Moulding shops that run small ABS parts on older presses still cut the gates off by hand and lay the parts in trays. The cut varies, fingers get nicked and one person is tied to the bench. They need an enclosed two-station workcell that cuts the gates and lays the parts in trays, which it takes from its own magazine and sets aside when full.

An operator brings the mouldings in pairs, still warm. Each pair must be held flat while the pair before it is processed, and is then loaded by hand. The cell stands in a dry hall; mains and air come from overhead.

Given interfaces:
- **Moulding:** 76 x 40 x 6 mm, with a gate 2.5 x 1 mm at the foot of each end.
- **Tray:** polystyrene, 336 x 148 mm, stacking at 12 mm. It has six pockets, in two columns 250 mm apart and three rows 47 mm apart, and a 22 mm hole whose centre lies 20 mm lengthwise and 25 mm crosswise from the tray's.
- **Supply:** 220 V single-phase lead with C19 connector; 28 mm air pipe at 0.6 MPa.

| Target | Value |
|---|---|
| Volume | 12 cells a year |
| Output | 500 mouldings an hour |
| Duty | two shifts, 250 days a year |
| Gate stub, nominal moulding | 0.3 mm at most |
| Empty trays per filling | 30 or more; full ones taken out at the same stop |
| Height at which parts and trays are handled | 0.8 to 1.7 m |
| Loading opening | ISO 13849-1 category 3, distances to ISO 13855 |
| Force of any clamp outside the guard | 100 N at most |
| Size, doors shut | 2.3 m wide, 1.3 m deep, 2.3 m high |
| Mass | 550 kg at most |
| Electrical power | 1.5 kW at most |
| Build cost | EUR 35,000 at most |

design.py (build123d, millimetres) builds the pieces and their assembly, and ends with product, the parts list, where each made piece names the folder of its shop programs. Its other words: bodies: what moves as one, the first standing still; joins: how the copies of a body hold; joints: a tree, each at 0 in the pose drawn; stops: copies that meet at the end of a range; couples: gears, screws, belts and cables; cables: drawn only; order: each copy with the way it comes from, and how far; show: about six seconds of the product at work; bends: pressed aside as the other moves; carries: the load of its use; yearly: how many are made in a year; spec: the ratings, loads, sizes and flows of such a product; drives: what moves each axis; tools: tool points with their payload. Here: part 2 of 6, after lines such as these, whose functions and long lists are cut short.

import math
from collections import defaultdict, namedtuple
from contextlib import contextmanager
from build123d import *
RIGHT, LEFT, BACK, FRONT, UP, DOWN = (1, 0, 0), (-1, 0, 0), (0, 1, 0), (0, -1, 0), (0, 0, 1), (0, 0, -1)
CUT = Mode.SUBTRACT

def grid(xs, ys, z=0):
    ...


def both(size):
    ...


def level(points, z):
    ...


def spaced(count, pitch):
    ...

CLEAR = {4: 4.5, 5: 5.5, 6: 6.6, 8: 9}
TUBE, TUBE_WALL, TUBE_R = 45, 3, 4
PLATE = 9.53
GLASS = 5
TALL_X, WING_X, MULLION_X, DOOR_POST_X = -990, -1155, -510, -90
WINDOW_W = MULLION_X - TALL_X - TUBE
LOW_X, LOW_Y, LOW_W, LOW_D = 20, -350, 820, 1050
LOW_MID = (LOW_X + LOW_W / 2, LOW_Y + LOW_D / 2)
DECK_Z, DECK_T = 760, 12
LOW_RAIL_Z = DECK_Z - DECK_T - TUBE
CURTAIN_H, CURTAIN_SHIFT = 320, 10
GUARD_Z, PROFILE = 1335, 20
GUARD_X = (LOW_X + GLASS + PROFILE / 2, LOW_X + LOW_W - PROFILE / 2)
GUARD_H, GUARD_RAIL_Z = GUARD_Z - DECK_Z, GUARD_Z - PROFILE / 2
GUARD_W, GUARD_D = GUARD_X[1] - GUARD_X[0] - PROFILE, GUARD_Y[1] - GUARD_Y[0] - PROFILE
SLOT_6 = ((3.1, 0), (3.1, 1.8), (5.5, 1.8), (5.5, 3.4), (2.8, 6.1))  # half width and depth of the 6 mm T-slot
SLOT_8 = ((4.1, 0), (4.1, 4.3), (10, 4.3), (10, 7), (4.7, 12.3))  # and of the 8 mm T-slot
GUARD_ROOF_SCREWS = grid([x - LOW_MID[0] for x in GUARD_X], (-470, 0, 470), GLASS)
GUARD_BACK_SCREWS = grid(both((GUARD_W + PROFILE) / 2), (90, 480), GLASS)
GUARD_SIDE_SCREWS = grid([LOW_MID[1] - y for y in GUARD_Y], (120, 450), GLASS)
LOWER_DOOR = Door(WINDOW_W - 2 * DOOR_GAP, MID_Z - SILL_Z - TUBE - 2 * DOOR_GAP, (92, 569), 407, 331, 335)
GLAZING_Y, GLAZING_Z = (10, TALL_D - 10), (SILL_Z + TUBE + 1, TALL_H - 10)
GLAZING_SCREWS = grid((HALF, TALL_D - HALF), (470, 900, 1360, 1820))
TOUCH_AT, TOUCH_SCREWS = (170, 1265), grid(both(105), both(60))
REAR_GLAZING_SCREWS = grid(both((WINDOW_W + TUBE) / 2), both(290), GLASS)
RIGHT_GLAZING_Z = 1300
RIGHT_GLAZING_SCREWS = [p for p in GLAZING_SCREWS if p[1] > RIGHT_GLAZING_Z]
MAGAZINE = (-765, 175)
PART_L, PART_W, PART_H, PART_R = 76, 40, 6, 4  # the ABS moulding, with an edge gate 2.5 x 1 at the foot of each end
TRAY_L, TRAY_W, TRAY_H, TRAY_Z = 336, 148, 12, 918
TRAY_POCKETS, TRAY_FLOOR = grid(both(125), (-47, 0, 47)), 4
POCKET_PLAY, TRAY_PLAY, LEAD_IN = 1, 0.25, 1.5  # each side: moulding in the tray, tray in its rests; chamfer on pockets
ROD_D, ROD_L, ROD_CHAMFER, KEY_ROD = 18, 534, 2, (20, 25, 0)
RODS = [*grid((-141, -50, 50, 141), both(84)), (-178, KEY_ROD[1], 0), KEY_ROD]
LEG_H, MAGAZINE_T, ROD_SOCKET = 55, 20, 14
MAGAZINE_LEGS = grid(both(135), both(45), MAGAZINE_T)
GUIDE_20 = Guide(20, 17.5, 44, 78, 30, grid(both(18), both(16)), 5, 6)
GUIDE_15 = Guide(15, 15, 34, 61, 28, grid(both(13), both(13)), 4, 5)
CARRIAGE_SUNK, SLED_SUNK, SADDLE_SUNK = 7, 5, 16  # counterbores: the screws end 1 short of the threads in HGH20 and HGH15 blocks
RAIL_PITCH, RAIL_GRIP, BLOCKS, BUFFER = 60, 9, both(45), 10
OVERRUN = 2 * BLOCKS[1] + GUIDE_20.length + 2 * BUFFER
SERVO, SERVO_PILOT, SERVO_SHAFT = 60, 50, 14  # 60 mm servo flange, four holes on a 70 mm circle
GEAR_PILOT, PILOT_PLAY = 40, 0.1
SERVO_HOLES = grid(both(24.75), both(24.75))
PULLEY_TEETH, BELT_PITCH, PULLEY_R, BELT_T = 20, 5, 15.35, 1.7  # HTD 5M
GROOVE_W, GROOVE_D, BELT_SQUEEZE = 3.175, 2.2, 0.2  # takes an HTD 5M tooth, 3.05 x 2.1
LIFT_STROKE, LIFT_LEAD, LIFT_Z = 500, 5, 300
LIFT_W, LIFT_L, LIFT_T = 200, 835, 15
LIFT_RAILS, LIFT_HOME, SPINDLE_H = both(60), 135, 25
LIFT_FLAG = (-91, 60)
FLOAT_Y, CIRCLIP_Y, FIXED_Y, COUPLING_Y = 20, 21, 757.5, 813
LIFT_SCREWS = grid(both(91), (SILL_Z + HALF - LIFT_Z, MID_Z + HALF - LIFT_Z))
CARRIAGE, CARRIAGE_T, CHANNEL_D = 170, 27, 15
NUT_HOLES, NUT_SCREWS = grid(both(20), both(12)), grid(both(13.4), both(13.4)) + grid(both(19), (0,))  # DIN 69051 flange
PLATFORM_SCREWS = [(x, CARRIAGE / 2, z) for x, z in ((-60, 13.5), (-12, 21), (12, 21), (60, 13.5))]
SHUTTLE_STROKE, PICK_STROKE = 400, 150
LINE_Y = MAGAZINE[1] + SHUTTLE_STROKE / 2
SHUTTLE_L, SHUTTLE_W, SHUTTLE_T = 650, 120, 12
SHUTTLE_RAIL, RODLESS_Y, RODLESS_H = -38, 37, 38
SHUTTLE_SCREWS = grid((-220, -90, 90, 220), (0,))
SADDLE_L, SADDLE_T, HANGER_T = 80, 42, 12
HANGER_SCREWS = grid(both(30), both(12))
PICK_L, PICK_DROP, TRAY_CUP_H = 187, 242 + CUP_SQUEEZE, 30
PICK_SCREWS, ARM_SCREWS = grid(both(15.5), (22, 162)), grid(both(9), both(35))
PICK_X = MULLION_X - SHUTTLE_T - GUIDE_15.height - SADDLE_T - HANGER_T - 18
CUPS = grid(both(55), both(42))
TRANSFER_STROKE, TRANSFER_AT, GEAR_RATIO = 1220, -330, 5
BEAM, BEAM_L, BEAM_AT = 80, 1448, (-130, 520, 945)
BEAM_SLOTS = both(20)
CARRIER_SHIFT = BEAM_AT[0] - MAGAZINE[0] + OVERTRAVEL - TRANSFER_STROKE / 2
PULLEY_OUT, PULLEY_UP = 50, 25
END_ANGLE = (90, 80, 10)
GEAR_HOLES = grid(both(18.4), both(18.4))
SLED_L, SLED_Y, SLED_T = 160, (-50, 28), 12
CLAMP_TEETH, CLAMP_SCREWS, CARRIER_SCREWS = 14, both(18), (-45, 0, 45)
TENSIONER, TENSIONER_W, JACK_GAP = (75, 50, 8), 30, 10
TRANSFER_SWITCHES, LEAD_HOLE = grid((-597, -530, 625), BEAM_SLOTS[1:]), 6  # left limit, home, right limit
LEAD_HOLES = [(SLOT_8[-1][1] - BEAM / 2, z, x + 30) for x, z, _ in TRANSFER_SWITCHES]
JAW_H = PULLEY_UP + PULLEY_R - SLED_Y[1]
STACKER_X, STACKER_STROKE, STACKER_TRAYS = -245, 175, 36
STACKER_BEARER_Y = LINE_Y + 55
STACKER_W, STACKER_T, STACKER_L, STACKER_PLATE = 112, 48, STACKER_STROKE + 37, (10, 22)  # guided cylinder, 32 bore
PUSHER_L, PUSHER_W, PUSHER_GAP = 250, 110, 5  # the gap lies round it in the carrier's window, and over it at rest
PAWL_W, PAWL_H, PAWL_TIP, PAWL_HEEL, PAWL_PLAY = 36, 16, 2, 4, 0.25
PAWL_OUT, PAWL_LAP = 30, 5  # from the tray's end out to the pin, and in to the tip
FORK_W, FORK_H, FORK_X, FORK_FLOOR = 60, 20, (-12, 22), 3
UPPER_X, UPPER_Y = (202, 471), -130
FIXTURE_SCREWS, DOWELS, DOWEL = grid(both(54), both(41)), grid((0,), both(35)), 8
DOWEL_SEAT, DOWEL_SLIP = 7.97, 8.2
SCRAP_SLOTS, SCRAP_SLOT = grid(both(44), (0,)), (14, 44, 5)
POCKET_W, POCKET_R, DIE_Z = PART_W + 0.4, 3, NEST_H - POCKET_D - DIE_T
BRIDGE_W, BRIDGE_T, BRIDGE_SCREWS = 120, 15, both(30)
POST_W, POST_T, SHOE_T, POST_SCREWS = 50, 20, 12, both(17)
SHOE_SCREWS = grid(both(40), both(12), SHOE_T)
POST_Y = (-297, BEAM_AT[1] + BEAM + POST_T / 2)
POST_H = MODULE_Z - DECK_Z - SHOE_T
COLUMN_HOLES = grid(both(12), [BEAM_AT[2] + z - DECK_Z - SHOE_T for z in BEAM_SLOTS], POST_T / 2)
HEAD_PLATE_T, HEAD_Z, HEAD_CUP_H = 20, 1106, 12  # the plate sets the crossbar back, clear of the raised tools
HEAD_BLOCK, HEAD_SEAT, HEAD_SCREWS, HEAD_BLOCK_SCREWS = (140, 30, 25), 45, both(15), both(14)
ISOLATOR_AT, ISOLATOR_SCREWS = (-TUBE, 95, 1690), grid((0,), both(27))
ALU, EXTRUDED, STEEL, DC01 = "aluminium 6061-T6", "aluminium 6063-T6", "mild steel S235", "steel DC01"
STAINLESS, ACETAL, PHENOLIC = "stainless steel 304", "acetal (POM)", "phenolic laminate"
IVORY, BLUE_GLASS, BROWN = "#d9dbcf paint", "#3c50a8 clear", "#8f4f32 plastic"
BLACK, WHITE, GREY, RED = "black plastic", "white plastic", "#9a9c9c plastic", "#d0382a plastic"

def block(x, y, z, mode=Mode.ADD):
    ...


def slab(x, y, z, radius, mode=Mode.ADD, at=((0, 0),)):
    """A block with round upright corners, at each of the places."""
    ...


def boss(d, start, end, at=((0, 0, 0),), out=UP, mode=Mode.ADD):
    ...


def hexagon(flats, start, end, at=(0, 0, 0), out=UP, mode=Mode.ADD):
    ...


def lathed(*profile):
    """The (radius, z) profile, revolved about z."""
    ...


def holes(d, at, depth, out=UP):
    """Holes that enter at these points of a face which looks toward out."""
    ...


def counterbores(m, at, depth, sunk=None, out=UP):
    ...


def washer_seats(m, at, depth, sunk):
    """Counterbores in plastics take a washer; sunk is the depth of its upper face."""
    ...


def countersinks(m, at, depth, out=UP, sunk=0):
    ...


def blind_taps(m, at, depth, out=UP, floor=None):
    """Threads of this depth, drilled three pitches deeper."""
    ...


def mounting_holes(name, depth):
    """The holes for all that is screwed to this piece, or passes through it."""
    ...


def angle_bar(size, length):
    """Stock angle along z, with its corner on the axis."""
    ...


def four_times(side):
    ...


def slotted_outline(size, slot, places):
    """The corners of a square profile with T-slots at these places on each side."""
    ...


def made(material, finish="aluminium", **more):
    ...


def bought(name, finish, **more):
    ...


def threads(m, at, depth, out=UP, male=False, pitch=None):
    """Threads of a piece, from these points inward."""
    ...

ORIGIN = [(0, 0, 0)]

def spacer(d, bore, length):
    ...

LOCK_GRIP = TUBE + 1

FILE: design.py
@bought("keyed cam lock M19, grip 46", "chrome", material="zinc", threads=threads(5, [(0, 0, -LOCK_GRIP - 2.5)], 10, DOWN))
def make_lock_plug():
    with BuildPart() as part:
        lathed((0, 5), (7.5, 5), (7.5, 3), (6, 3), (6, -LOCK_GRIP), (0, -LOCK_GRIP))
        block(8, 8, (-LOCK_GRIP - 2.5, -LOCK_GRIP))
        block(2, 8, (-15, 5), CUT)
        holes(5, [(0, 0, -LOCK_GRIP - 2.5)], 10, DOWN)
    return part.part


@bought("lock cam 65, square 8", "zinc steel", material=STEEL)
def make_lock_cam():
    with BuildPart() as part:
        slab(19, (-10, 65), (-LOCK_GRIP - 3, -LOCK_GRIP), 6)
        block(8.1, 8.1, (-LOCK_GRIP - 3, -LOCK_GRIP), CUT)
    return part.part


@bought("lock nut M19 x 1", "zinc steel", material=STEEL, threads=threads(19, [(0, 0, 4)], 4, pitch=1))
def make_lock_nut():
    with BuildPart() as part:
        hexagon(24, 0, 4)
        boss(19, 0, 4, mode=CUT)
    return part.part


@made("acrylic", "clear")
def make_left_glazing():
    with BuildPart() as part:
        slab(GLAZING_Y, (0, GLAZING_Z[1] - GLAZING_Z[0]), (0, GLASS), 3)
        slab(192, 138, (0, GLASS), 2, CUT, [(TOUCH_AT[0], TOUCH_AT[1] - GLAZING_Z[0])])
        holes(6.6, [(y, z - GLAZING_Z[0], GLASS) for y, z, _ in GLAZING_SCREWS], GLASS)
        mounting_holes("Left glazing", GLASS)
    return part.part


@made("acrylic", "clear")
def make_right_glazing():
    """It keeps hands out of the tall cabinet above the guard; the window leads to the isolator's handle."""
    with BuildPart() as part:
        slab(GLAZING_Y, (0, GLAZING_Z[1] - RIGHT_GLAZING_Z), (0, GLASS), 3)
        slab(84, 84, (0, GLASS), 10, CUT, [(ISOLATOR_AT[1], ISOLATOR_AT[2] - RIGHT_GLAZING_Z)])
        holes(6.6, [(y, z - RIGHT_GLAZING_Z, GLASS) for y, z, _ in RIGHT_GLAZING_SCREWS], GLASS)
    return part.part


@made("acrylic", BLUE_GLASS)
def make_rear_glazing():
    with BuildPart() as part:
        slab(WINDOW_W + 70, LOWER_DOOR.height + 40, (0, GLASS), 3)
        holes(6.6, REAR_GLAZING_SCREWS, GLASS)
    return part.part


# ---------------------------------------------------------------- guard

PROFILE_CORE, PROFILE_THREAD = 4.2, 14
POST_SCREW = [(PROFILE / 2, 0, GUARD_H - PROFILE / 2)]
SIDE_RAIL_SCREWS = [(PROFILE / 2, 0, UPPER_Y - LOW_Y - PROFILE + z) for z in BRIDGE_SCREWS]


def guard_profile(length):
    with BuildSketch() as section:
        Polygon(*slotted_outline(PROFILE, SLOT_6, (0,)), align=None)
        Circle(PROFILE_CORE / 2, mode=CUT)
    extrude(section.sketch, length)


@made(EXTRUDED)
def make_guard_post():
    with BuildPart() as part:
        guard_profile(GUARD_H)
        counterbores(5, POST_SCREW, PROFILE, SLOT_6[-1][1], RIGHT)
    return part.part


@made(EXTRUDED)
def make_guard_rail():
    with BuildPart() as part:
        guard_profile(GUARD_W)
    return part.part


@made(EXTRUDED)
def make_guard_side_rail():
    with BuildPart() as part:
        guard_profile(GUARD_D)
        holes(5, ORIGIN, PROFILE_THREAD, DOWN)
        holes(5, level(ORIGIN, GUARD_D), PROFILE_THREAD)
        counterbores(5, SIDE_RAIL_SCREWS, PROFILE, SLOT_6[-1][1], RIGHT)
    return part.part


GUSSET, GUSSET_HOLE = 32, 19


@bought("cast corner gusset for 20 mm profile", "#70746e paint", material="aluminium A380")
def make_gusset():
    with BuildPart() as part:
        with BuildSketch(Plane.XZ):
            Polygon((0, 0), (GUSSET, 0), (GUSSET, 5), (5, GUSSET), (0, GUSSET), align=None)
        extrude(amount=4.8)
        extrude(part.faces().sort_by(Axis.Y)[-1], amount=4.8)
        block((5, GUSSET), 7.6, (5, GUSSET), CUT)
        holes(CLEAR[4], [(GUSSET_HOLE, 0, 5)], 5)
        holes(CLEAR[4], [(5, 0, GUSSET_HOLE)], 5, RIGHT)
    return part.part


@made("acrylic", BLUE_GLASS)
def make_guard_roof():
    with BuildPart() as part:
        slab(LOW_W, LOW_D, (0, GLASS), 2)
        holes(5, GUARD_ROOF_SCREWS, GLASS)
        mounting_holes("Guard roof", GLASS)
    return part.part


@made("acrylic", BLUE_GLASS)
def make_guard_back():
    with BuildPart() as part:
        slab(GUARD_W + 2 * PROFILE, (0, GUARD_H), (0, GLASS), 2)
        holes(5, GUARD_BACK_SCREWS, GLASS)
    return part.part


@made("acrylic", BLUE_GLASS)
def make_guard_side():
    """The wall toward the tall cabinet, with the passage for beam and trays."""
    with BuildPart() as part:
        slab(LOW_D, (0, GUARD_H), (0, GLASS), 2)
        slab((LOW_MID[1] - POST_Y[1], LOW_MID[1] - 60), (-20, 250), (0, GLASS), 10, CUT)
        holes(5, GUARD_SIDE_SCREWS, GLASS)
    return part.part


CURTAIN_HOLES = grid((0,), both(95), 5)


@bought("slim safety light curtain 320, 14 mm resolution, no blind ends, 12 ms, sender or receiver, 24 V", "#2c3038 paint", grams=120)
def make_light_curtain():
    """Its lowest beam passes over the centre post's shoe, and it reaches up behind the guard doors."""
    with BuildPart() as part:
        block((-4.5, CURTAIN_SHIFT), CURTAIN_H - 100, (0, 5))
        block((CURTAIN_SHIFT - 4.5, CURTAIN_SHIFT + 4.5), CURTAIN_H, (0, 24))
        holes(CLEAR[4], CURTAIN_HOLES, 5)
    return part.part


@made(ALU)
def make_fixture_bridge():
    middles = [x - sum(GUARD_X) / 2 for x in UPPER_X]
    with BuildPart() as part:
        block(GUARD_W, BRIDGE_W, (-BRIDGE_T, 0))
        holes(8, [(x + p[0], p[1], 0) for x in middles for p in FIXTURE_SCREWS + ORIGIN], BRIDGE_T)
        for end in (LEFT, RIGHT):
            blind_taps(5, grid((end[0] * GUARD_W / 2,), BRIDGE_SCREWS, -PROFILE / 2), 13, end)
    return part.part


# ---------------------------------------------------------------- parts that the axes share

def rail_holes(guide, length):
    return grid(spaced(int((length - 20) // RAIL_PITCH) + 1, RAIL_PITCH), (0,), guide.rail_h)


def guide_rail(guide, length):
    with BuildPart() as part:
        block(length, guide.rail_w, (0, guide.rail_h))
        for y in both(guide.rail_w / 2):
            block(length, (y - 2, y + 2), (guide.rail_h - 9, guide.rail_h - 4), CUT)
        counterbores(guide.m, rail_holes(guide, length), guide.rail_h, guide.rail_h - RAIL_GRIP)
    return part.part


def guide_block(guide):
    with BuildPart() as part:
        block(guide.length - 24, guide.width, (4.5, guide.height))
        block(guide.length, guide.width - 2, (4.5, guide.height - 1))  # end caps with wipers
        block(guide.length, guide.rail_w - 3.9, (0, guide.rail_h), CUT)
        block(guide.length, guide.rail_w + 0.1, (guide.rail_h - 4.05, guide.rail_h + 0.05), CUT)
        block(guide.length, guide.rail_w + 0.1, (0, guide.rail_h - 8.95), CUT)
        holes(guide.m, level(guide.holes, guide.height), guide.thread)
    return part.part


LIFT_GUIDE, TRANSFER_GUIDE, SHUTTLE_GUIDE = "linear guide HGH20 x 688", "linear guide HGH20 x 1408", "linear guide HGH15 x 480"
HARD = "bearing steel 100Cr6"


@bought(LIFT_GUIDE, "steel", material=HARD)
def make_lift_rail():
    return guide_rail(GUIDE_20, LIFT_STROKE + OVERRUN)


@bought(LIFT_GUIDE, "steel", grams=300, threads=threads(5, level(GUIDE_20.holes, GUIDE_20.height), GUIDE_20.thread))
def make_lift_block():
    return guide_block(GUIDE_20)


@bought(TRANSFER_GUIDE, "steel", material=HARD)
def make_transfer_rail():
    return guide_rail(GUIDE_20, TRANSFER_STROKE + OVERRUN)


@bought(TRANSFER_GUIDE, "steel", grams=300, threads=threads(5, level(GUIDE_20.holes, GUIDE_20.height), GUIDE_20.thread))
def make_transfer_block():
    return guide_block(GUIDE_20)


@bought(SHUTTLE_GUIDE, "steel", material=HARD)
def make_shuttle_rail():
    return guide_rail(GUIDE_15, SHUTTLE_STROKE + SADDLE_L)


@bought(SHUTTLE_GUIDE, "steel", grams=180, threads=threads(4, level(GUIDE_15.holes, GUIDE_15.height), GUIDE_15.thread))
def make_shuttle_block():
    return guide_block(GUIDE_15)


STOP_L, STOP_H, STOP_SCREWS, BUFFER_H = 20, 30, grid((0,), both(10), 30), 23.5
BEAM_STOP_HEEL, BEAM_STOP_H, BEAM_STOP_SUNK, BEAM_BUFFER = -30, 45, 30, 15
BEAM_STOP_SCREW = [(-4, 0, BEAM_STOP_H)]
BUFFER_SEAT, BEAM_BUFFER_SEAT = (STOP_L / 2, 0, BUFFER_H), ((STOP_L + OVERRUN - SLED_L) / 2 - BEAM_BUFFER, 0, 37)


@made(ALU)
def make_stop_block():
    with BuildPart() as part:
        block(STOP_L, 34, (0, STOP_H))
        counterbores(5, STOP_SCREWS, STOP_H)
        holes(6, [BUFFER_SEAT], STOP_L, RIGHT)
    return part.part


@made(ALU)
def make_beam_stop():
    """Its buffer meets the end of the sled; its heel bears on the angle at the beam's end."""
    with BuildPart() as part:
        block((BEAM_STOP_HEEL, BEAM_BUFFER_SEAT[0]), 34, (0, BEAM_STOP_H))
        counterbores(6, BEAM_STOP_SCREW, BEAM_STOP_H, BEAM_STOP_SUNK)
        holes(6, [BEAM_BUFFER_SEAT], BEAM_BUFFER_SEAT[0] - BEAM_STOP_SCREW[0][0], RIGHT)
    return part.part


def stud_buffer(size):
    with BuildPart() as part:
        lathed((0, -4.5), (3, -4.5), (3, 0), (size / 2, 0), (size / 2, size - 1), (size / 2 - 1, size), (0, size))
    return part.part


@bought("urethane buffer 10 x 10 with M6 stud", "#c08a30 plastic", grams=3, threads=threads(6, ORIGIN, 4.5, male=True))
def make_buffer():
    return stud_buffer(BUFFER)


@bought("urethane buffer 15 x 15 with M6 stud", "#c08a30 plastic", grams=6, threads=threads(6, ORIGIN, 4.5, male=True))
def make_beam_buffer():
    return stud_buffer(BEAM_BUFFER)


SWITCH_HOLE = [(0, 0, 11)]


@bought("inductive limit switch 24 V, 5 mm range", "#e08a1e plastic", grams=10)
def make_limit_switch():
    with BuildPart() as part:
        block((-12, 20), 12, (0, 11))
        block((8, 20), 12, (0, 15))
        holes(CLEAR[4], SWITCH_HOLE, 11)
    return part.part


FLAG_H = 13


@made(STEEL, "zinc steel")
def make_switch_flag():
    """It passes 2 mm over the limit switches, which see steel and hardly aluminium."""
    with BuildPart() as part:
        block(12, 12, (-FLAG_H, 0))
        holes(5, ORIGIN, FLAG_H)
    return part.part


def servo_case(length):
    """Flange on z = 0, shaft toward -z; power and encoder sockets on the -x side."""
    with BuildPart() as part:
        slab(SERVO, SERVO, (0, length - 28), 4)
        slab(16, 16, (8, length), 5, CUT, grid(both(27), both(27)))
        boss(54, length - 28, length)  # encoder cap
        boss(SERVO_PILOT - 0.04, -3, 0)
        block((-42, -20), 18, (length - 52, length - 34))
        block((-42, -20), 16, (length - 22, length - 6))
        holes(CLEAR[5], level(SERVO_HOLES, 8), 8)
        boss(SERVO_SHAFT + 0.1, -3, length - 8, mode=CUT)
        boss(31, 14, length - 44, mode=CUT)
        boss(37, length - 17, length - 13, mode=CUT)
    return part.part


def servo_rotor(length):
    with BuildPart() as part:
        boss(SERVO_SHAFT, -30, length - 9)
        chamfer(part.edges().filter_by(GeomType.CIRCLE), 0.5)
        boss(30, 14.1, length - 44.1)  # magnets
        boss(36, length - 16, length - 14)  # encoder disc
        block(SERVO_SHAFT, (-SERVO_SHAFT, 1 - SERVO_SHAFT / 2), (-30, -8), CUT)
    return part.part


LIFT_SERVO = "AC servo motor 220 V 400 W, 1.27 N m, 17-bit encoder, 24 V brake"
TRANSFER_SERVO = "AC servo motor 220 V 400 W, 1.27 N m, 17-bit encoder"
CROSS_SERVO = "AC servo motor 220 V 200 W, 0.64 N m, 17-bit encoder"
LIFT_MOTOR_L, TRANSFER_MOTOR_L, CROSS_MOTOR_L = 150, 120, 100


@bought(LIFT_SERVO, "black paint", grams=1350)
def make_lift_motor():
    return servo_case(LIFT_MOTOR_L)


@bought(LIFT_SERVO, "steel", grams=500)
def make_lift_rotor():
    return servo_rotor(LIFT_MOTOR_L)


@bought(TRANSFER_SERVO, "black paint", grams=950)
def make_transfer_motor():
    return servo_case(TRANSFER_MOTOR_L)


@bought(TRANSFER_SERVO, "steel", grams=400)
def make_transfer_rotor():
    return servo_rotor(TRANSFER_MOTOR_L)


@bought(CROSS_SERVO, "black paint", grams=700)
def make_cross_motor():
    return servo_case(CROSS_MOTOR_L)


@bought(CROSS_SERVO, "steel", grams=300)
def make_cross_rotor():
    return servo_rotor(CROSS_MOTOR_L)


HUB_D, HUB_L = 28, 8
KEY_W, TOOTH_SCREW = 5, [(0, -PULLEY_R, 14.5)]


def timing_pulley(belt, bore, hub=True, keyed=False):
    """Flanged, for a belt of this width that starts at z = 2; the set screw is on the -y side."""
    with BuildPart() as part:
        with BuildSketch(Plane.XY.offset(1.5)):
            Circle(PULLEY_R)
            with PolarLocations(PULLEY_R - 0.5, PULLEY_TEETH):
                Circle(1.5, mode=CUT)
        extrude(amount=belt + 1)
        boss(36, 0.5, 1.5)
        boss(36, belt + 2.5, belt + 3.5)
        if hub:
            boss(HUB_D, belt + 3.5, belt + 3.5 + HUB_L)
            holes(4, hub_screw(belt), HUB_D / 2, FRONT)
        if keyed:
            block((0, bore / 2 + 2.3), KEY_W + 0.02, (0, belt + 20), CUT)  # DIN 6885 keyway
            holes(4, TOOTH_SCREW, PULLEY_R, FRONT)
        boss(bore, 0, belt + 20, mode=CUT)
    return part.part


def hub_screw(belt):
    return [(0, -HUB_D / 2, belt + 3.5 + HUB_L / 2)]


def timing_belt(centres, width):
    with BuildPart() as part:
        with BuildSketch(Plane.XY.offset(2)):
            SlotCenterToCenter(centres, 2 * (PULLEY_R + BELT_T))
            SlotCenterToCenter(centres, 2 * PULLEY_R, mode=CUT)
        extrude(amount=width)
    return part.part


ELBOW_TIP = (14, 0, 9)


def air_elbow(needle):
    with BuildPart() as part:
        boss(5, -4, 0)
        hexagon(8, 0, 3)
        boss(9, 3, 14)
        boss(8, 0, ELBOW_TIP[0], level(ORIGIN, ELBOW_TIP[2]), RIGHT)
        if needle:
            boss(5, 14, 20)
        boss(2, -4, 10, mode=CUT)
        boss(2.5, -1.5, ELBOW_TIP[0], level(ORIGIN, ELBOW_TIP[2]), RIGHT, CUT)
    return part.part


@bought("meter-out throttle M5, swivel elbow for 4 mm tube", BLACK, grams=5, threads=threads(5, ORIGIN, 4, male=True))
def make_throttle():
    return air_elbow(True)


@bought("push-in swivel elbow M5 for 4 mm tube", BLACK, grams=4, threads=threads(5, ORIGIN, 4, male=True))
def make_elbow():
    return air_elbow(False)


VACUUM_HOLES, VACUUM_LEAD, BLOW_OFF_PORT = grid(HEAD_SCREWS, (0,), 16), (21, 20, 8), (0, 20, 24)
TRAY_SPIGOTS, HEAD_SPIGOTS = grid(spaced(5, 8), (38,), 8), grid(both(12), (38,), 8)


def vacuum_ejector(spigots):
    with BuildPart() as part:
        slab(42, (-10, 30), (0, 16), 2)
        boss(7, -8, 0, spigots, BACK)
        boss(7, -8, 0, [BLOW_OFF_PORT])  # it opens into the cup's side of the holding check valve
        holes(CLEAR[5], VACUUM_HOLES, 16)
    return part.part


@bought("vacuum ejector 1.0 with filter, holding check valve, throttled non-return blow-off port, vacuum switch 24 V and four outlets",
        "#30343c plastic", grams=45)
def make_tray_ejector():
    return vacuum_ejector(TRAY_SPIGOTS)


@bought("vacuum ejector 0.7 with filter, holding check valve, throttled non-return blow-off port and vacuum switch 24 V",
        "#30343c plastic", grams=40)
def make_head_ejector():
    return vacuum_ejector(HEAD_SPIGOTS)


# ---------------------------------------------------------------- magazine

@made(ALU)
def make_magazine_base():
    with BuildPart() as part:
        slab((-198, 175), 240, (0, MAGAZINE_T), 5)
        holes(CLEAR[8], level(RODS, MAGAZINE_T), MAGAZINE_T)
        holes(ROD_D + 0.05, level(RODS, MAGAZINE_T), ROD_SOCKET)  # the sockets take the rods' bending
        holes(CLEAR[6], MAGAZINE_LEGS, MAGAZINE_T)
    return part.part


@made(ALU)
def make_magazine_leg():
    return spacer(25, CLEAR[6], LEG_H)


@made("steel C45", "blackened steel")
def make_magazine_rod():
    with BuildPart() as part:
        boss(ROD_D, 0, ROD_L)
        chamfer(part.edges().filter_by(GeomType.CIRCLE), ROD_CHAMFER)
        blind_taps(8, ORIGIN, 16, DOWN)
    return part.part


@made(ALU)
def make_lift_platform():
    carriage = MULLION_X - LIFT_T - GUIDE_20.height - MAGAZINE[0]
    with BuildPart() as part:
        slab((-162, carriage), 140, (0, PLATE), 5)
        slab((carriage - 8, carriage + 10), 15, (0, PLATE), 4, CUT)  # the screw passes here
        holes(ROD_D + 6, level([KEY_ROD], PLATE), PLATE)
        holes(CLEAR[6], [(carriage - z, x, PLATE) for x, _, z in PLATFORM_SCREWS], PLATE)
    return part.part


SENSOR_BAR_T, SENSOR_BAR_H, SENSOR_BAR_Z = 4.76, 38, 1038
SENSOR_BAR_SCREWS = grid(both((WINDOW_W + TUBE) / 2), both(10), SENSOR_BAR_T)


@made("aluminium 5052-H32")
def make_sensor_bar():
    """It carries the sensor that sees a tray above the rods' tips; trays go in over it, or from the upper door."""
    with BuildPart() as part:
        slab(WINDOW_W + 70, SENSOR_BAR_H, (0, SENSOR_BAR_T), 3)
        holes(CLEAR[5], SENSOR_BAR_SCREWS, SENSOR_BAR_T)
        mounting_holes("Sensor bar", SENSOR_BAR_T)
    return part.part


EYE_HOLES = grid((0,), both(12.5), 12)


@bought("photoelectric sensor 24 V, background suppressed", BLACK, grams=12)
def make_photo_sensor():
    with BuildPart() as part:
        slab(20, 34, (0, 12), 2)
        boss(9, 12, 14)
        holes(CLEAR[4], EYE_HOLES, 12)
    return part.part


@made(ALU)
def make_lift_backplate():
    with BuildPart() as part:
        block(LIFT_W, (0, LIFT_L), (-LIFT_T, 0))
        holes(CLEAR[6], LIFT_SCREWS, LIFT_T)
        mounting_holes("Lift backplate", LIFT_T)
        blind_taps(6, [(x, LIFT_L, -LIFT_T / 2) for x, _, _ in MOTOR_PLATE_SCREWS], 15, BACK)
    return part.part


MOTOR_PLATE_T = 12
MOTOR_PLATE_SCREWS = grid((-55, -40, 40, 55), (SPINDLE_H + LIFT_T / 2,), MOTOR_PLATE_T)


@made(ALU)
def make_lift_motor_plate():
    with BuildPart() as part:
        slab(130, (-35, SPINDLE_H + LIFT_T), (0, MOTOR_PLATE_T), 4)
        holes(SERVO_PILOT + PILOT_PLAY, level(ORIGIN, MOTOR_PLATE_T), MOTOR_PLATE_T)
        holes(5, level(SERVO_HOLES, MOTOR_PLATE_T), MOTOR_PLATE_T)
        holes(CLEAR[6], MOTOR_PLATE_SCREWS, MOTOR_PLATE_T)
    return part.part


LIFT_BLOCK_SCREWS = [(x + v, y + u, CARRIAGE_T) for x in LIFT_RAILS for y in BLOCKS for u, v, _ in GUIDE_20.holes]


@made(ALU)
def make_lift_carriage():
    with BuildPart() as part:
        slab((LIFT_FLAG[0] - 8, CARRIAGE / 2), CARRIAGE, (0, CARRIAGE_T), 3)
        slab((-CARRIAGE, -CARRIAGE / 2), (-CARRIAGE, LIFT_FLAG[1] - 15), (0, CARRIAGE_T), 10, CUT)  # leaves a lug for the flag
        holes(CLEAR[5], level([LIFT_FLAG], CARRIAGE_T), CARRIAGE_T)
        block(70, CARRIAGE, (0, CHANNEL_D), CUT)
        counterbores(5, LIFT_BLOCK_SCREWS, CARRIAGE_T, CARRIAGE_SUNK)
        counterbores(5, level(NUT_HOLES, CARRIAGE_T), CARRIAGE_T)
        blind_taps(6, PLATFORM_SCREWS, 14, BACK)
    return part.part


BALL_SCREW = "ball screw SFU1605 x 790, ends for BK12 and BF12"


@bought(BALL_SCREW, "steel", material=HARD, threads=threads(12, [(0, 0, FIXED_Y + 26.5)], 14, male=True, pitch=1))
def make_lift_screw():
    low, high, top = FLOAT_Y + 10, FIXED_Y - 12.5, COUPLING_Y - 5
    with BuildPart() as part:
        lathed((0, low - 12), (4.5, low - 12), (5, low - 11.5), (5, low), (8, low), (8, high), (6, high), (6, high + 39),
               (5, high + 39), (5, top - 0.5), (4.5, top), (0, top))
        block(10, (-6, -4), (top - 15, top), CUT)
        boss(11, CIRCLIP_Y, CIRCLIP_Y + 1.1, mode=CUT)
        boss(9.6, CIRCLIP_Y, CIRCLIP_Y + 1.1)  # DIN 471 groove
    return part.part

@bought("circlip DIN 471 10 x 1", "blackened steel", material="spring steel", flexible=True)
def make_circlip():
    with BuildPart() as part:
        boss(13.5, 0, 1)
        boss(9.6, 0, 1, mode=CUT)
        block(1.5, (0, 8), (0, 1), CUT)
    return part.part


@bought(BALL_SCREW, "steel", material=HARD)
def make_lift_nut():
    with BuildPart() as part:
        lathed((8.05, -20), (13.5, -20), (14, -19.5), (14, 20), (24, 20), (24, 30), (8.05, 30))
        block(50, 39.9, 70, Mode.INTERSECT)
        holes(CLEAR[5], level(NUT_SCREWS, 30), 10)
    return part.part


NUT_TOP = [(x, -20, z) for x, z, _ in NUT_HOLES]


@bought("nut housing DSG16H", "aluminium", material=ALU, threads=threads(5, level(NUT_SCREWS, 20), 12) + threads(5, NUT_TOP, 12, FRONT))
def make_nut_housing():
    with BuildPart() as part:
        block(52, 40, 40)
        boss(28.1, -20, 20, mode=CUT)
        holes(5, level(NUT_SCREWS, 20), 12)
        holes(5, NUT_TOP, 12, FRONT)
    return part.part


FIXED_SCREWS, FLOAT_SCREWS = grid(both(23), both(6.5), 32.5), grid(both(23), (0,), 32.5)
SPINDLE_AXIS = level(ORIGIN, SPINDLE_H)


def screw_support(length, bore, screws_at):
    with BuildPart() as part:
        block(60, length, (0, 32.5))
        block(34, length, (0, 43))
        boss(bore, -length / 2, length / 2, SPINDLE_AXIS, BACK, CUT)
        holes(CLEAR[6], screws_at, 32.5)
    return part.part


FIXED_SUPPORT, FLOATING_SUPPORT = "bearing block BK12, paired angular-contact bearings 7001 and lock nut", "bearing block BF12, ball bearing 6000"


@bought(FIXED_SUPPORT, "blackened steel", material="steel C45")
def make_fixed_support():
    return screw_support(25, 19.1, FIXED_SCREWS)


@bought(FIXED_SUPPORT, "steel", material=HARD, threads=threads(12, [(0, 24, SPINDLE_H)], 10, BACK, pitch=1))
def make_fixed_support_ring():
    with BuildPart() as part:
        boss(19, -12.5, 14, SPINDLE_AXIS, BACK)
        hexagon(19, 14, 24, SPINDLE_AXIS[0], BACK)
        boss(12, -12.5, 24, SPINDLE_AXIS, BACK, CUT)
    return part.part


@bought(FLOATING_SUPPORT, "blackened steel", material="steel C45")
def make_floating_support():
    return screw_support(20, 17.1, FLOAT_SCREWS)


@bought(FLOATING_SUPPORT, "steel", material=HARD)
def make_floating_support_ring():
    with BuildPart() as part:
        boss(17, 2, 10, SPINDLE_AXIS, BACK)
        boss(9.99, 2, 10, SPINDLE_AXIS, BACK, CUT)
    return part.part


COUPLING_SCREWS = [(0, -16, z) for z in both(12)]


@bought("jaw coupling 32 x 40, bores 10 and 14", "aluminium", material=ALU, threads=threads(4, COUPLING_SCREWS, 11, FRONT))
def make_coupling():
    with BuildPart() as part:
        lathed((5.01, -20), (16, -20), (16, -3), (15, -3), (15, 3), (16, 3), (16, 20), (7.01, 20), (7.01, 0), (5.01, 0))
        holes(4, COUPLING_SCREWS, 16, FRONT)
    return part.part


# ---------------------------------------------------------------- tray shuttle and pick slide

@made(ALU)
def make_shuttle_plate():
    with BuildPart() as part:
        block(SHUTTLE_L, SHUTTLE_W, (-SHUTTLE_T, 0))
        holes(CLEAR[6], SHUTTLE_SCREWS, SHUTTLE_T)
        mounting_holes("Shuttle plate", SHUTTLE_T)
    return part.part


RODLESS = "rodless air cylinder 20 x 400 with holding brake and three reed switches"
RODLESS_L = SHUTTLE_STROKE + 200
RODLESS_SCREWS, RODLESS_TAPS = grid(both(RODLESS_L / 2 - 8), both(9), 30), grid(both(30), (0,), RODLESS_H)
RODLESS_PORTS, BRAKE_PORT = grid(both(RODLESS_L / 2 - 22), (15,), 15), [(0, 22, 34)]


@bought(RODLESS, "aluminium", grams=900, threads=threads(5, RODLESS_PORTS, 5, BACK))
def make_rodless_barrel():
    with BuildPart() as part:
        block(RODLESS_L, 30, (0, 30))
        boss(20, -SHUTTLE_STROKE / 2 - 65, SHUTTLE_STROKE / 2 + 65, level(ORIGIN, 15), RIGHT, CUT)
        block(SHUTTLE_STROKE + 50, 4.2, (15, 30), CUT)
        holes(CLEAR[4], RODLESS_SCREWS, 30)
        holes(5, RODLESS_PORTS, 5, BACK)
    return part.part


@bought(RODLESS, "#4a4e54 paint", grams=170, threads=threads(4, RODLESS_TAPS, 7) + threads(5, BRAKE_PORT, 5, BACK))
def make_rodless_slider():
    with BuildPart() as part:
        block(SADDLE_L, 30, (30.1, RODLESS_H))
        block(40, 4, (15, 31))
        boss(19.9, -60, 60, level(ORIGIN, 15), RIGHT)
        block(16, (0, BRAKE_PORT[0][1]), (30.1, RODLESS_H))
        holes(5, BRAKE_PORT, 5, BACK)
        holes(4, RODLESS_TAPS, 7)
    return part.part


ABSORBER_H, ABSORBER_REACH, ABSORBER_SCREWS = 40, 35, grid((0,), both(13), 50)


@made(ALU)
def make_absorber_block():
    with BuildPart() as part:
        block(16, 40, (0, 50))
        counterbores(5, ABSORBER_SCREWS, 50, 10)
        holes(10, [(8, 0, ABSORBER_H)], 16, RIGHT)
    return part.part


@bought("shock absorber M10 x 1, stroke 7", "blackened steel", grams=30, threads=threads(10, [(0, 0, 28)], 52, male=True, pitch=1))
def make_shock_absorber():
    with BuildPart() as part:
        lathed((0, -24), (5, -24), (5, 28), (4, 28), (4, ABSORBER_REACH), (0, ABSORBER_REACH))
        block(1.2, 10, (-24, -22), CUT)
    return part.part


SADDLE_BLOCK_SCREWS = [(x, SHUTTLE_RAIL + y, SADDLE_T) for x, y, _ in GUIDE_15.holes]
SADDLE_SLIDER_SCREWS = [(x, RODLESS_Y, SADDLE_T) for x, _, _ in RODLESS_TAPS]


@made(ALU)
def make_shuttle_saddle():
    with BuildPart() as part:
        slab(SADDLE_L, (-58, 52), (0, SADDLE_T), 3)
        block(SADDLE_L, (RODLESS_Y - 18, 52), (0, RODLESS_H - GUIDE_15.height), CUT)
        counterbores(4, SADDLE_BLOCK_SCREWS, SADDLE_T, SADDLE_SUNK)
        counterbores(4, SADDLE_SLIDER_SCREWS, SADDLE_T, 8)
        blind_taps(6, level(HANGER_SCREWS, SADDLE_T), 15)
    return part.part


@made(ALU)
def make_hanger():
    with BuildPart() as part:
        block(SADDLE_L, (4 - PICK_DROP, 70), (0, HANGER_T))
        holes(CLEAR[6], level(HANGER_SCREWS, HANGER_T), HANGER_T)
        mounting_holes("Hanger", HANGER_T)
    return part.part


PICK = "guided air cylinder 20 x 150 with pilot check valve and stroke position sensor"
PICK_PORTS, PICK_PILOT = grid((0,), (10, PICK_L - 8), 36), [(27, 10, 36)]
PICK_AXIS, PICK_GUIDES = level(ORIGIN, 18), grid(both(27), (0,), 18)
PICK_TAPS = [(y, -16, 18 + x) for x, y, _ in ARM_SCREWS]


@bought(PICK, "aluminium", grams=1050, threads=threads(5, PICK_PORTS + PICK_PILOT, 5))
def make_pick_cylinder():
    with BuildPart() as part:
        block(83, (0, PICK_L), (0, 36))
        for x in both(36):
            block((x - 2, x + 2), (0, PICK_L), (32, 36), CUT)  # switch grooves
        boss(12.1, 0, PICK_L, PICK_GUIDES, BACK, CUT)
        boss(10.1, 0, 16, PICK_AXIS, BACK, CUT)
        boss(20, 16, 26 + PICK_STROKE, PICK_AXIS, BACK, CUT)
        holes(CLEAR[5], level(PICK_SCREWS, 36), 36)
        holes(5, PICK_PORTS + PICK_PILOT, 5)
    return part.part


@bought(PICK, "steel", grams=550, threads=threads(5, PICK_TAPS, 10, FRONT))
def make_pick_rods():
    with BuildPart() as part:
        block(81, (-16, -6), (3, 33))
        boss(12, -6, PICK_L + 15, PICK_GUIDES, BACK)
        boss(10, -6, 16 + PICK_STROKE, PICK_AXIS, BACK)
        boss(19.9, 16 + PICK_STROKE, 26 + PICK_STROKE, PICK_AXIS, BACK)
        holes(5, PICK_TAPS, 10, FRONT)
    return part.part


@made(ALU)
def make_cup_arm():
    root = PICK_X - MAGAZINE[0]
    with BuildPart() as part:
        slab((-68, root + 20), 110, (0, PLATE), 8)
        slab((-40, 42), 80, (0, PLATE), 10, CUT)  # the key rod passes here
        slab((68, root - 24), 70, (0, PLATE), 10, CUT)
        holes(5, level(CUPS, PLATE), PLATE)
        holes(CLEAR[5], [(root + x, y, PLATE) for x, y, _ in ARM_SCREWS], PLATE)
    return part.part


@bought("bellows suction cup 20, silicone, on a sprung M5 stem", "#c8ccd4 plastic", material="silicone", grams=8,
        threads=threads(5, ORIGIN, 4.5, male=True))
def make_tray_cup():
    with BuildPart() as part:
        lathed((1, -4.5), (2.5, -4.5), (2.5, 0), (5, 0), (5, 18), (9, 21), (5, 24), (10, TRAY_CUP_H), (9, TRAY_CUP_H), (1, 25))
    return part.part


@bought("bellows suction cup 25, silicone, stroke 5, M5", "#40444c plastic", material="silicone", grams=4,
        threads=threads(5, ORIGIN, 4.5, male=True))
def make_head_cup():
    with BuildPart() as part:
        lathed((1, -4.5), (2.5, -4.5), (2.5, 0), (6, 0), (6, 2), (11, 4.5), (6, 7), (12.5, HEAD_CUP_H), (11, HEAD_CUP_H), (4.5, 7), (1, 7))
    return part.part


# ---------------------------------------------------------------- transfer

BEAM_CORES, BEAM_CORE, BEAM_THREAD = grid(BEAM_SLOTS, BEAM_SLOTS), 6.8, 20
BEAM_VOID = four_times([(-13, -13), (-6.5, -13), (-6.5, -36), (6.5, -36), (6.5, -13)])


@made(EXTRUDED)
def make_transfer_beam():
    with BuildPart() as part:
        with BuildSketch():
            Polygon(*slotted_outline(BEAM, SLOT_8, BEAM_SLOTS), align=None)
            Polygon(*BEAM_VOID, align=None, mode=CUT)
            with Locations(BEAM_CORES):
                Circle(BEAM_CORE / 2, mode=CUT)
        extrude(amount=BEAM_L / 2, both=True)
        for end in (UP, DOWN):
            holes(8, level(BEAM_CORES, end[2] * BEAM_L / 2), BEAM_THREAD, end)
        holes(LEAD_HOLE, LEAD_HOLES, BEAM, LEFT)
    return part.part


@made(STEEL, "zinc steel")
def make_nut_strip():
    lip = SLOT_8[1][1]
    with BuildPart() as part:
        block(TRANSFER_STROKE + OVERRUN - 10, 14, (-lip - 5, -lip))
        holes(5, level(rail_holes(GUIDE_20, TRANSFER_STROKE + OVERRUN), -lip), 5)
    return part.part


END_SCREWS = [(END_ANGLE[2], BEAM / 2 + y, z) for y in BEAM_SLOTS for z in BEAM_SLOTS]


@made(ALU)
def make_drive_angle():
    """On the beam's left end, with its z downward."""
    with BuildPart() as part:
        angle_bar(END_ANGLE, (-60, BEAM / 2))
        holes(CLEAR[8], END_SCREWS, END_ANGLE[2], RIGHT)
        holes(GEAR_PILOT + PILOT_PLAY, [(PULLEY_OUT, 0, -PULLEY_UP)], END_ANGLE[2], FRONT)
        countersinks(5, [(PULLEY_OUT + x, 0, z - PULLEY_UP) for x, z, _ in GEAR_HOLES], END_ANGLE[2], FRONT)
    return part.part


@made(ALU)
def make_idler_angle():
    with BuildPart() as part:
        angle_bar(END_ANGLE, (-BEAM / 2, 60))
        holes(CLEAR[8], END_SCREWS, END_ANGLE[2], RIGHT)
        with BuildSketch(Plane.XZ):
            with Locations((PULLEY_OUT, PULLEY_UP)):
                SlotCenterToCenter(12, CLEAR[8])  # the belt is tensioned along this slot
        extrude(amount=-END_ANGLE[2], mode=CUT)
    return part.part


TENSIONER_STUD = END_ANGLE[0] - PULLEY_OUT + JACK_GAP + TENSIONER[2]
JACK_SCREW = [(0, TENSIONER[2] + END_ANGLE[2] / 2, 0)]


@made(STEEL, "zinc steel")
def make_belt_tensioner():
    """The nut of the idler's stud; its jack screw bears on the end of the idler angle and draws the belt tight."""
    with BuildPart() as part:
        angle_bar(TENSIONER, TENSIONER_W)
        holes(8, [(TENSIONER_STUD, 0, 0)], TENSIONER[2], FRONT)
        holes(8, JACK_SCREW, TENSIONER[2], LEFT)
    return part.part


GEARBOX, GEARBOX_L = "planetary gearbox 60, 5:1, 16 N m", 80
INPUT_SCREW = [(0, -14, GEARBOX_L - 16)]


@bought(GEARBOX, "aluminium", grams=650, threads=threads(5, GEAR_HOLES, 12, DOWN) + threads(5, level(SERVO_HOLES, GEARBOX_L), 10))
def make_gearbox():
    with BuildPart() as part:
        boss(GEAR_PILOT - 0.04, -3, 0)
        boss(60, 0, 50)
        slab(SERVO, SERVO, (50, GEARBOX_L), 4)
        boss(17.1, -3, 18, mode=CUT)
        boss(45, 18, 42, mode=CUT)
        boss(30, 42, GEARBOX_L, mode=CUT)
        holes(SERVO_PILOT, level(ORIGIN, GEARBOX_L), 4)
        holes(7, [(0, -SERVO / 2, INPUT_SCREW[0][2])], 20, FRONT)
        holes(5, GEAR_HOLES, 12, DOWN)
        holes(5, level(SERVO_HOLES, GEARBOX_L), 10)
    return part.part


@bought(GEARBOX, "steel", grams=300)
def make_gearbox_output():
    with BuildPart() as part:
        lathed((0, -35), (6.5, -35), (7, -34.5), (7, -10.5), (8.5, -10.5), (8.5, 18.1), (22, 18.1), (22, 41.9), (5.05, 41.9), (5.05, 26), (0, 26))
        block((-9, 0), KEY_W, (-33, -11))  # DIN 6885 key 5 x 5 x 22
    return part.part


@bought(GEARBOX, "steel", grams=120, threads=threads(4, INPUT_SCREW, 7, FRONT))
def make_gearbox_input():
    with BuildPart() as part:
        lathed((0, 26.1), (5, 26.1), (5, 43), (14.95, 43), (14.95, 52), (14, 52), (14, 72), (7.01, 72), (7.01, 48), (0, 48))
        holes(4, INPUT_SCREW, 14, FRONT)
    return part.part


@bought("timing pulley HTD 5M, 20 teeth, 25 wide, bore 14 with keyway", "aluminium", material=ALU, threads=threads(4, TOOTH_SCREW, 8.3, FRONT))
def make_drive_pulley():
    return timing_pulley(25, 14.02, hub=False, keyed=True)


IDLER = "idler pulley HTD 5M, 20 teeth, 25 wide, on two sealed ball bearings"
IDLER_FOOT = 24


@bought(IDLER, "aluminium", material=ALU)
def make_idler_pulley():
    with BuildPart() as part:
        add(timing_pulley(25, 14.1, hub=False))
        boss(IDLER_FOOT + 0.4, 0, 3.6, mode=CUT)
    return part.part


@bought(IDLER, "steel", material=HARD)
def make_idler_sleeve():
    with BuildPart() as part:
        lathed((4.1, -0.5), (IDLER_FOOT / 2, -0.5), (IDLER_FOOT / 2, 3.5), (7, 3.5), (7, 28.6), (9, 28.6), (9, 30), (4.1, 30))
    return part.part


@bought("toothed belt HTD 5M, 25 wide, steel cords", "black rubber", material="rubber")
def make_transfer_belt():
    return timing_belt(BEAM_L + 2 * PULLEY_OUT, 25)


SLED_SCREWS = [(x + u, BEAM_SLOTS[0] + v, SLED_T) for x in BLOCKS for u, v, _ in GUIDE_20.holes]
SLED_FLAG = [(0, BEAM_SLOTS[1], SLED_T)]


@made(ALU)
def make_transfer_sled():
    with BuildPart() as part:
        block(SLED_L, SLED_Y, (0, SLED_T))
        counterbores(5, SLED_SCREWS, SLED_T, SLED_SUNK)
        holes(CLEAR[5], SLED_FLAG, SLED_T)
        blind_taps(5, grid(CLAMP_SCREWS, (SLED_Y[1],), SLED_T / 2), 12, BACK)
        blind_taps(6, grid(CARRIER_SCREWS, (SLED_Y[0],), SLED_T / 2), 13, FRONT)
    return part.part


CLAMP_L, CLAMP_Y = (CLAMP_TEETH + 1) * BELT_PITCH, (-SLED_T / 2, SLED_T / 2 + GUIDE_20.height - 2)
BELT_EDGE = CLAMP_Y[1] - 26
GROOVES = grid(spaced(CLAMP_TEETH, BELT_PITCH), (BELT_EDGE,), JAW_H - GROOVE_D + GROOVE_W / 2)


@made(ALU)
def make_belt_anvil():
    """Seven teeth of each end of the belt lie in its grooves."""
    with BuildPart() as part:
        slab(CLAMP_L, CLAMP_Y, (0, JAW_H), 2)
        with BuildSketch(Plane.XY.offset(GROOVES[0][2])):
            with Locations([(x, y + CLAMP_Y[1] / 2) for x, y, _ in GROOVES]):
                SlotCenterToCenter(CLAMP_Y[1], GROOVE_W, rotation=90)
        extrude(amount=GROOVE_D, mode=CUT)
        boss(GROOVE_W, 0, CLAMP_Y[1], GROOVES, BACK, CUT)
        with Locations(GROOVES):
            Sphere(GROOVE_W / 2, mode=CUT)
        holes(CLEAR[5], grid(CLAMP_SCREWS, (0,), JAW_H), JAW_H)
    return part.part


@made(ALU)
def make_belt_clamp():
    """It presses on the belt's back and keeps the teeth in the anvil."""
    with BuildPart() as part:
        slab(CLAMP_L, CLAMP_Y, (0, 8), 2)
        block(CLAMP_L, (BELT_EDGE, CLAMP_Y[1]), (0, BELT_T - BELT_SQUEEZE), CUT)
        holes(CLEAR[5], grid(CLAMP_SCREWS, (0,), 8), 8)
    return part.part


CARRIER_Z = BEAM_AT[2] + SLED_Y[0]
SLED_BACK = BEAM_AT[1] - GUIDE_20.height - LINE_Y
REST_X, REST_H, REST_SCREWS, REST_LEAD = TRAY_L / 2 - 8, TRAY_Z - CARRIER_Z, both(50), 4


@made(ALU)
def make_tray_carrier():
    with BuildPart() as part:
        slab(TRAY_L + 24, (-82, SLED_BACK), (0, PLATE), 8)
        slab(PUSHER_L + 2 * PUSHER_GAP, PUSHER_W + 2 * PUSHER_GAP, (0, PLATE), 12, CUT)
        holes(5, grid(both(REST_X), REST_SCREWS, PLATE), PLATE)
        holes(CLEAR[6], grid([CARRIER_SHIFT + x for x in CARRIER_SCREWS], (SLED_BACK - SLED_T / 2,), PLATE), PLATE)
    return part.part


@made(ACETAL, WHITE)
def make_tray_rest():
    with BuildPart() as part:
        slab((-10, 20), 164, (0, REST_H + 8), 3)
        slab((-30, TRAY_L / 2 + TRAY_PLAY - REST_X), TRAY_W + 2 * TRAY_PLAY, (REST_H, REST_H + 8), 7, CUT)
        rim = part.edges().group_by(Axis.Z)[-1].filter_by_position(Axis.X, -5, 9).filter_by_position(Axis.Y, *both(TRAY_W / 2 + 1))
        chamfer(rim, REST_LEAD)  # it centres a tray that the shuttle brings a little off
        washer_seats(5, grid((0,), REST_SCREWS, REST_H), REST_H, 7)
    return part.part


@bought("stacking tray 336 x 148, six pockets", "#d8dce4 plastic", material="PS", prop=True)
def make_tray():
    with BuildPart() as part:
        slab(TRAY_L, TRAY_W, (0, TRAY_H), 8)
        slab(PART_L + 2 * POCKET_PLAY, PART_W + 2 * POCKET_PLAY, (TRAY_FLOOR, TRAY_H), POCKET_R, CUT, TRAY_POCKETS)
        chamfer([edge for rim in part.faces().sort_by(Axis.Z)[-1].inner_wires() for edge in rim.edges()], LEAD_IN)
        holes(ROD_D + 4, level([KEY_ROD], TRAY_H), TRAY_H)
    return part.part


@bought("trimmed moulding 76 x 40 x 6", BLACK, material="ABS", prop=True)
def make_moulding():
    with BuildPart() as part:
        slab(PART_L, PART_W, (0, PART_H), PART_R)
    return part.part


SHELF_T, SHELF_LEG, SHELF_Y, SHELF_TRAYS = 6.35, 21, LINE_Y + SHUTTLE_STROKE / 2, 4
SHELF_Z = BEAM_AT[2] + BEAM / 2 + SHELF_LEG + SHELF_T
SHELF_SCREWS = grid((-60, 125), [BEAM_AT[1] + BEAM / 2 + y - SHELF_Y for y in BEAM_SLOTS], SHELF_T)
SHELF_PIN_D, SHELF_PIN_L, SHELF_PIN_LEAD = 14, 44, 3
SHELF_PINS = grid(both(110), both((TRAY_W + SHELF_PIN_D) / 2 + 1)) + grid(both((TRAY_L + SHELF_PIN_D) / 2 + 1), (0,))


@made(ALU)
def make_tray_shelf():
    """Sample trays, and trays that miss a part, are set aside here between pins; all others go to the stacker."""
    with BuildPart() as part:
        slab(TRAY_L + 38, TRAY_W + 38, (0, SHELF_T), 8)
        countersinks(6, SHELF_SCREWS, SHELF_T)
        countersinks(5, SHELF_PINS, SHELF_T, DOWN)
    return part.part


@made(ALU)
def make_shelf_pin():
    with BuildPart() as part:
        boss(SHELF_PIN_D, 0, SHELF_PIN_L)
        chamfer(part.edges().sort_by(Axis.Z)[-1], SHELF_PIN_LEAD)
        chamfer(part.edges().sort_by(Axis.Z)[0], 0.5)
        blind_taps(5, ORIGIN, 16, DOWN)
    return part.part


@made(ALU)
def make_shelf_leg():
    return spacer(20, CLEAR[6], SHELF_LEG)


def post_bar():
    """Flat bar along y, tapped in both ends."""
    block(POST_W, (0, POST_H), POST_T)
    blind_taps(6, grid(POST_SCREWS, (0,)), 17, FRONT)
    blind_taps(6, grid(POST_SCREWS, (POST_H,)), 17, BACK)


@made(ALU)
def make_centre_post():
    with BuildPart() as part:
        post_bar()
    return part.part


@made(ALU)
def make_beam_column():
    with BuildPart() as part:
        post_bar()
        holes(CLEAR[6], COLUMN_HOLES, POST_T)
    return part.part


@made(ALU)
def make_post_shoe():
    with BuildPart() as part:
        slab(106, 50, (0, SHOE_T), 2)
        holes(CLEAR[6], SHOE_SCREWS, SHOE_T)
        counterbores(6, grid(POST_SCREWS, (0,)), SHOE_T, out=DOWN)
    return part.part


@made(ALU)
def make_column_packer():
    """It brings the tall frame's bearer up to the level of the deck."""
    with BuildPart() as part:
        block(106, 50, (0, DECK_T))
        holes(CLEAR[6], level(SHOE_SCREWS, DECK_T), DECK_T)
    return part.part


# ---------------------------------------------------------------- stacker for full trays

STACKER = "guided air cylinder 32 x 175 with two reed switches and M5 port reducers"
STACKER_GUIDES, STACKER_TAPS = grid(both(39), (0,)), grid(both(48), both(15), STACKER_PLATE[1])
STACKER_PORTS = [(0, -STACKER_T / 2, z) for z in (10 - STACKER_L, -10)]
STACKER_SCREWS = [(x, -STACKER_T / 2, z) for x in both(21) for z in (-75, -25)]
PUSHER_Z = CARRIER_Z - PLATE - PUSHER_GAP
STACKER_Z = PUSHER_Z - PLATE - STACKER_PLATE[1]
BRACKET_SCREWS = [(END_ANGLE[2], STACKER_BEARER_Y - LINE_Y - STACKER_T / 2 + y, z) for y in both(10) for z in both(45)]


@bought(STACKER, "aluminium", grams=2200, threads=threads(5, STACKER_PORTS, 5, FRONT))
def make_stacker_cylinder():
    with BuildPart() as part:
        block(STACKER_W, STACKER_T, (-STACKER_L, 0))
        for x in both(36):
            block((x - 2, x + 2), (-STACKER_T / 2, 4 - STACKER_T / 2), (-STACKER_L, 0), CUT)  # switch grooves
        boss(20.1, -STACKER_L, 0, STACKER_GUIDES, mode=CUT)
        boss(16.1, -16, 0, mode=CUT)
        boss(32, -26 - STACKER_STROKE, -16, mode=CUT)
        holes(CLEAR[6], STACKER_SCREWS, STACKER_T, FRONT)
        holes(5, STACKER_PORTS, 5, FRONT)
    return part.part


@bought(STACKER, "steel", grams=1900, threads=threads(6, STACKER_TAPS, 12))
def make_stacker_rods():
    with BuildPart() as part:
        block(STACKER_W - 2, STACKER_T - 4, STACKER_PLATE)
        boss(20, -STACKER_L - 34, STACKER_PLATE[0], STACKER_GUIDES)
        boss(16, -16 - STACKER_STROKE, STACKER_PLATE[0])
        boss(31.9, -26 - STACKER_STROKE, -16 - STACKER_STROKE)
        holes(6, STACKER_TAPS, 12)
    return part.part


@made(ALU)
def make_stacker_bracket():
    """Its long leg stands upright and carries the cylinder."""
    with BuildPart() as part:
        angle_bar(END_ANGLE, STACKER_W)
        holes(6, [(STACKER_Z + z - LOW_RAIL_Z - TUBE, 0, x) for x, _, z in STACKER_SCREWS], END_ANGLE[2], FRONT)
        holes(CLEAR[6], BRACKET_SCREWS, END_ANGLE[2], RIGHT)
    return part.part


@made(ALU)
def make_tray_pusher():
    """It rises through the carrier's window, and lifts the full tray and the stack over the pawls."""
    with BuildPart() as part:
        slab(PUSHER_L, PUSHER_W, (0, PLATE), 8)
        countersinks(6, level(STACKER_TAPS, PLATE), PLATE)
    return part.part


STACK_ROD_L, STACK_PLAY = (STACKER_TRAYS + 4) * TRAY_H, 1  # the rods also guide the whole stack while it is lifted
STACK_RODS = grid(both(110), both((TRAY_W + ROD_D) / 2 + STACK_PLAY)) + grid(both((TRAY_L + ROD_D) / 2 + STACK_PLAY), (-52,))
STACK_FRAME_Z = BEAM_AT[2] + BEAM / 2 + SHELF_LEG
STACK_FRAME_SCREWS = grid(both(115), [BEAM_AT[1] + BEAM / 2 + y - LINE_Y for y in BEAM_SLOTS], PLATE)
PAWL_X, PAWL_Z, FORK_SCREWS = TRAY_L / 2 + PAWL_OUT, FORK_FLOOR + PAWL_H / 2, grid((13,), both(24), FORK_H)
PAWL_SWING = 90 - 2 * math.degrees(math.atan(2 * PAWL_HEEL / PAWL_H))
STACK_Z = STACK_FRAME_Z + PLATE + FORK_FLOOR + PAWL_H


@made(ALU)
def make_stack_frame():
    """It reaches forward from the beam; the trays rise through its window, and the rods' chamfers centre them."""
    end, side, back = PAWL_X + 14, TRAY_W / 2 + 24, STACK_FRAME_SCREWS[-1][1] + 15
    room = 2 * (STACK_PLAY + ROD_CHAMFER)
    with BuildPart() as part:
        with BuildSketch() as outline:
            Polygon((-end, -side), (end, -side), (end, side), (140, back), (-140, back), (-end, side), align=None)
            fillet(outline.vertices(), 40)
        extrude(amount=PLATE)
        slab(TRAY_L + room, TRAY_W + room, (0, PLATE), 8, CUT)
        countersinks(6, STACK_FRAME_SCREWS, PLATE)
        holes(CLEAR[6], level(STACK_RODS, PLATE), PLATE)
        holes(5, [(x, y, PLATE) for inward, y, _ in FORK_SCREWS for x in both(PAWL_X - inward)], PLATE)
    return part.part


@made(ALU)
def make_stack_rod():
    with BuildPart() as part:
        boss(ROD_D, 0, STACK_ROD_L)
        chamfer(part.edges().filter_by(GeomType.CIRCLE), ROD_CHAMFER)
        blind_taps(6, ORIGIN, 14, DOWN)
    return part.part


@made(ALU)
def make_pawl_fork():
    """Its floor stops the pawl both ways."""
    with BuildPart() as part:
        slab(FORK_X, FORK_W, (0, FORK_H), 2)
        block(FORK_X, PAWL_W + 2 * PAWL_PLAY, (FORK_FLOOR, FORK_H), CUT)
        holes(DOWEL_SEAT, [(0, FORK_W / 2, PAWL_Z)], FORK_W, BACK)
        holes(CLEAR[5], FORK_SCREWS, FORK_H)
    return part.part


@made("steel C45", "blackened steel")
def make_stack_pawl():
    """About its greased pin, with y up. A rising tray swings it aside; its weight brings it back under the tray, also from its heel."""
    half, tip = PAWL_H / 2, PAWL_OUT + PAWL_LAP
    with BuildPart() as part:
        with BuildSketch() as outline:
            Polygon((3, -half), (half, -half), (tip, half - PAWL_TIP), (tip, half), (-half, half), (-half, -PAWL_HEEL), (-3, 1 - half), align=None)
            fillet(outline.vertices().group_by(Axis.X)[-1], 0.8)
        extrude(amount=PAWL_W / 2, both=True)
        holes(DOWEL_SLIP, level(ORIGIN, PAWL_W / 2), PAWL_W)
    return part.part


# ---------------------------------------------------------------- stations and fixtures

def scrap_slots(thickness):
    slab(SCRAP_SLOT[0], SCRAP_SLOT[1], (0, thickness), SCRAP_SLOT[2], CUT, SCRAP_SLOTS)
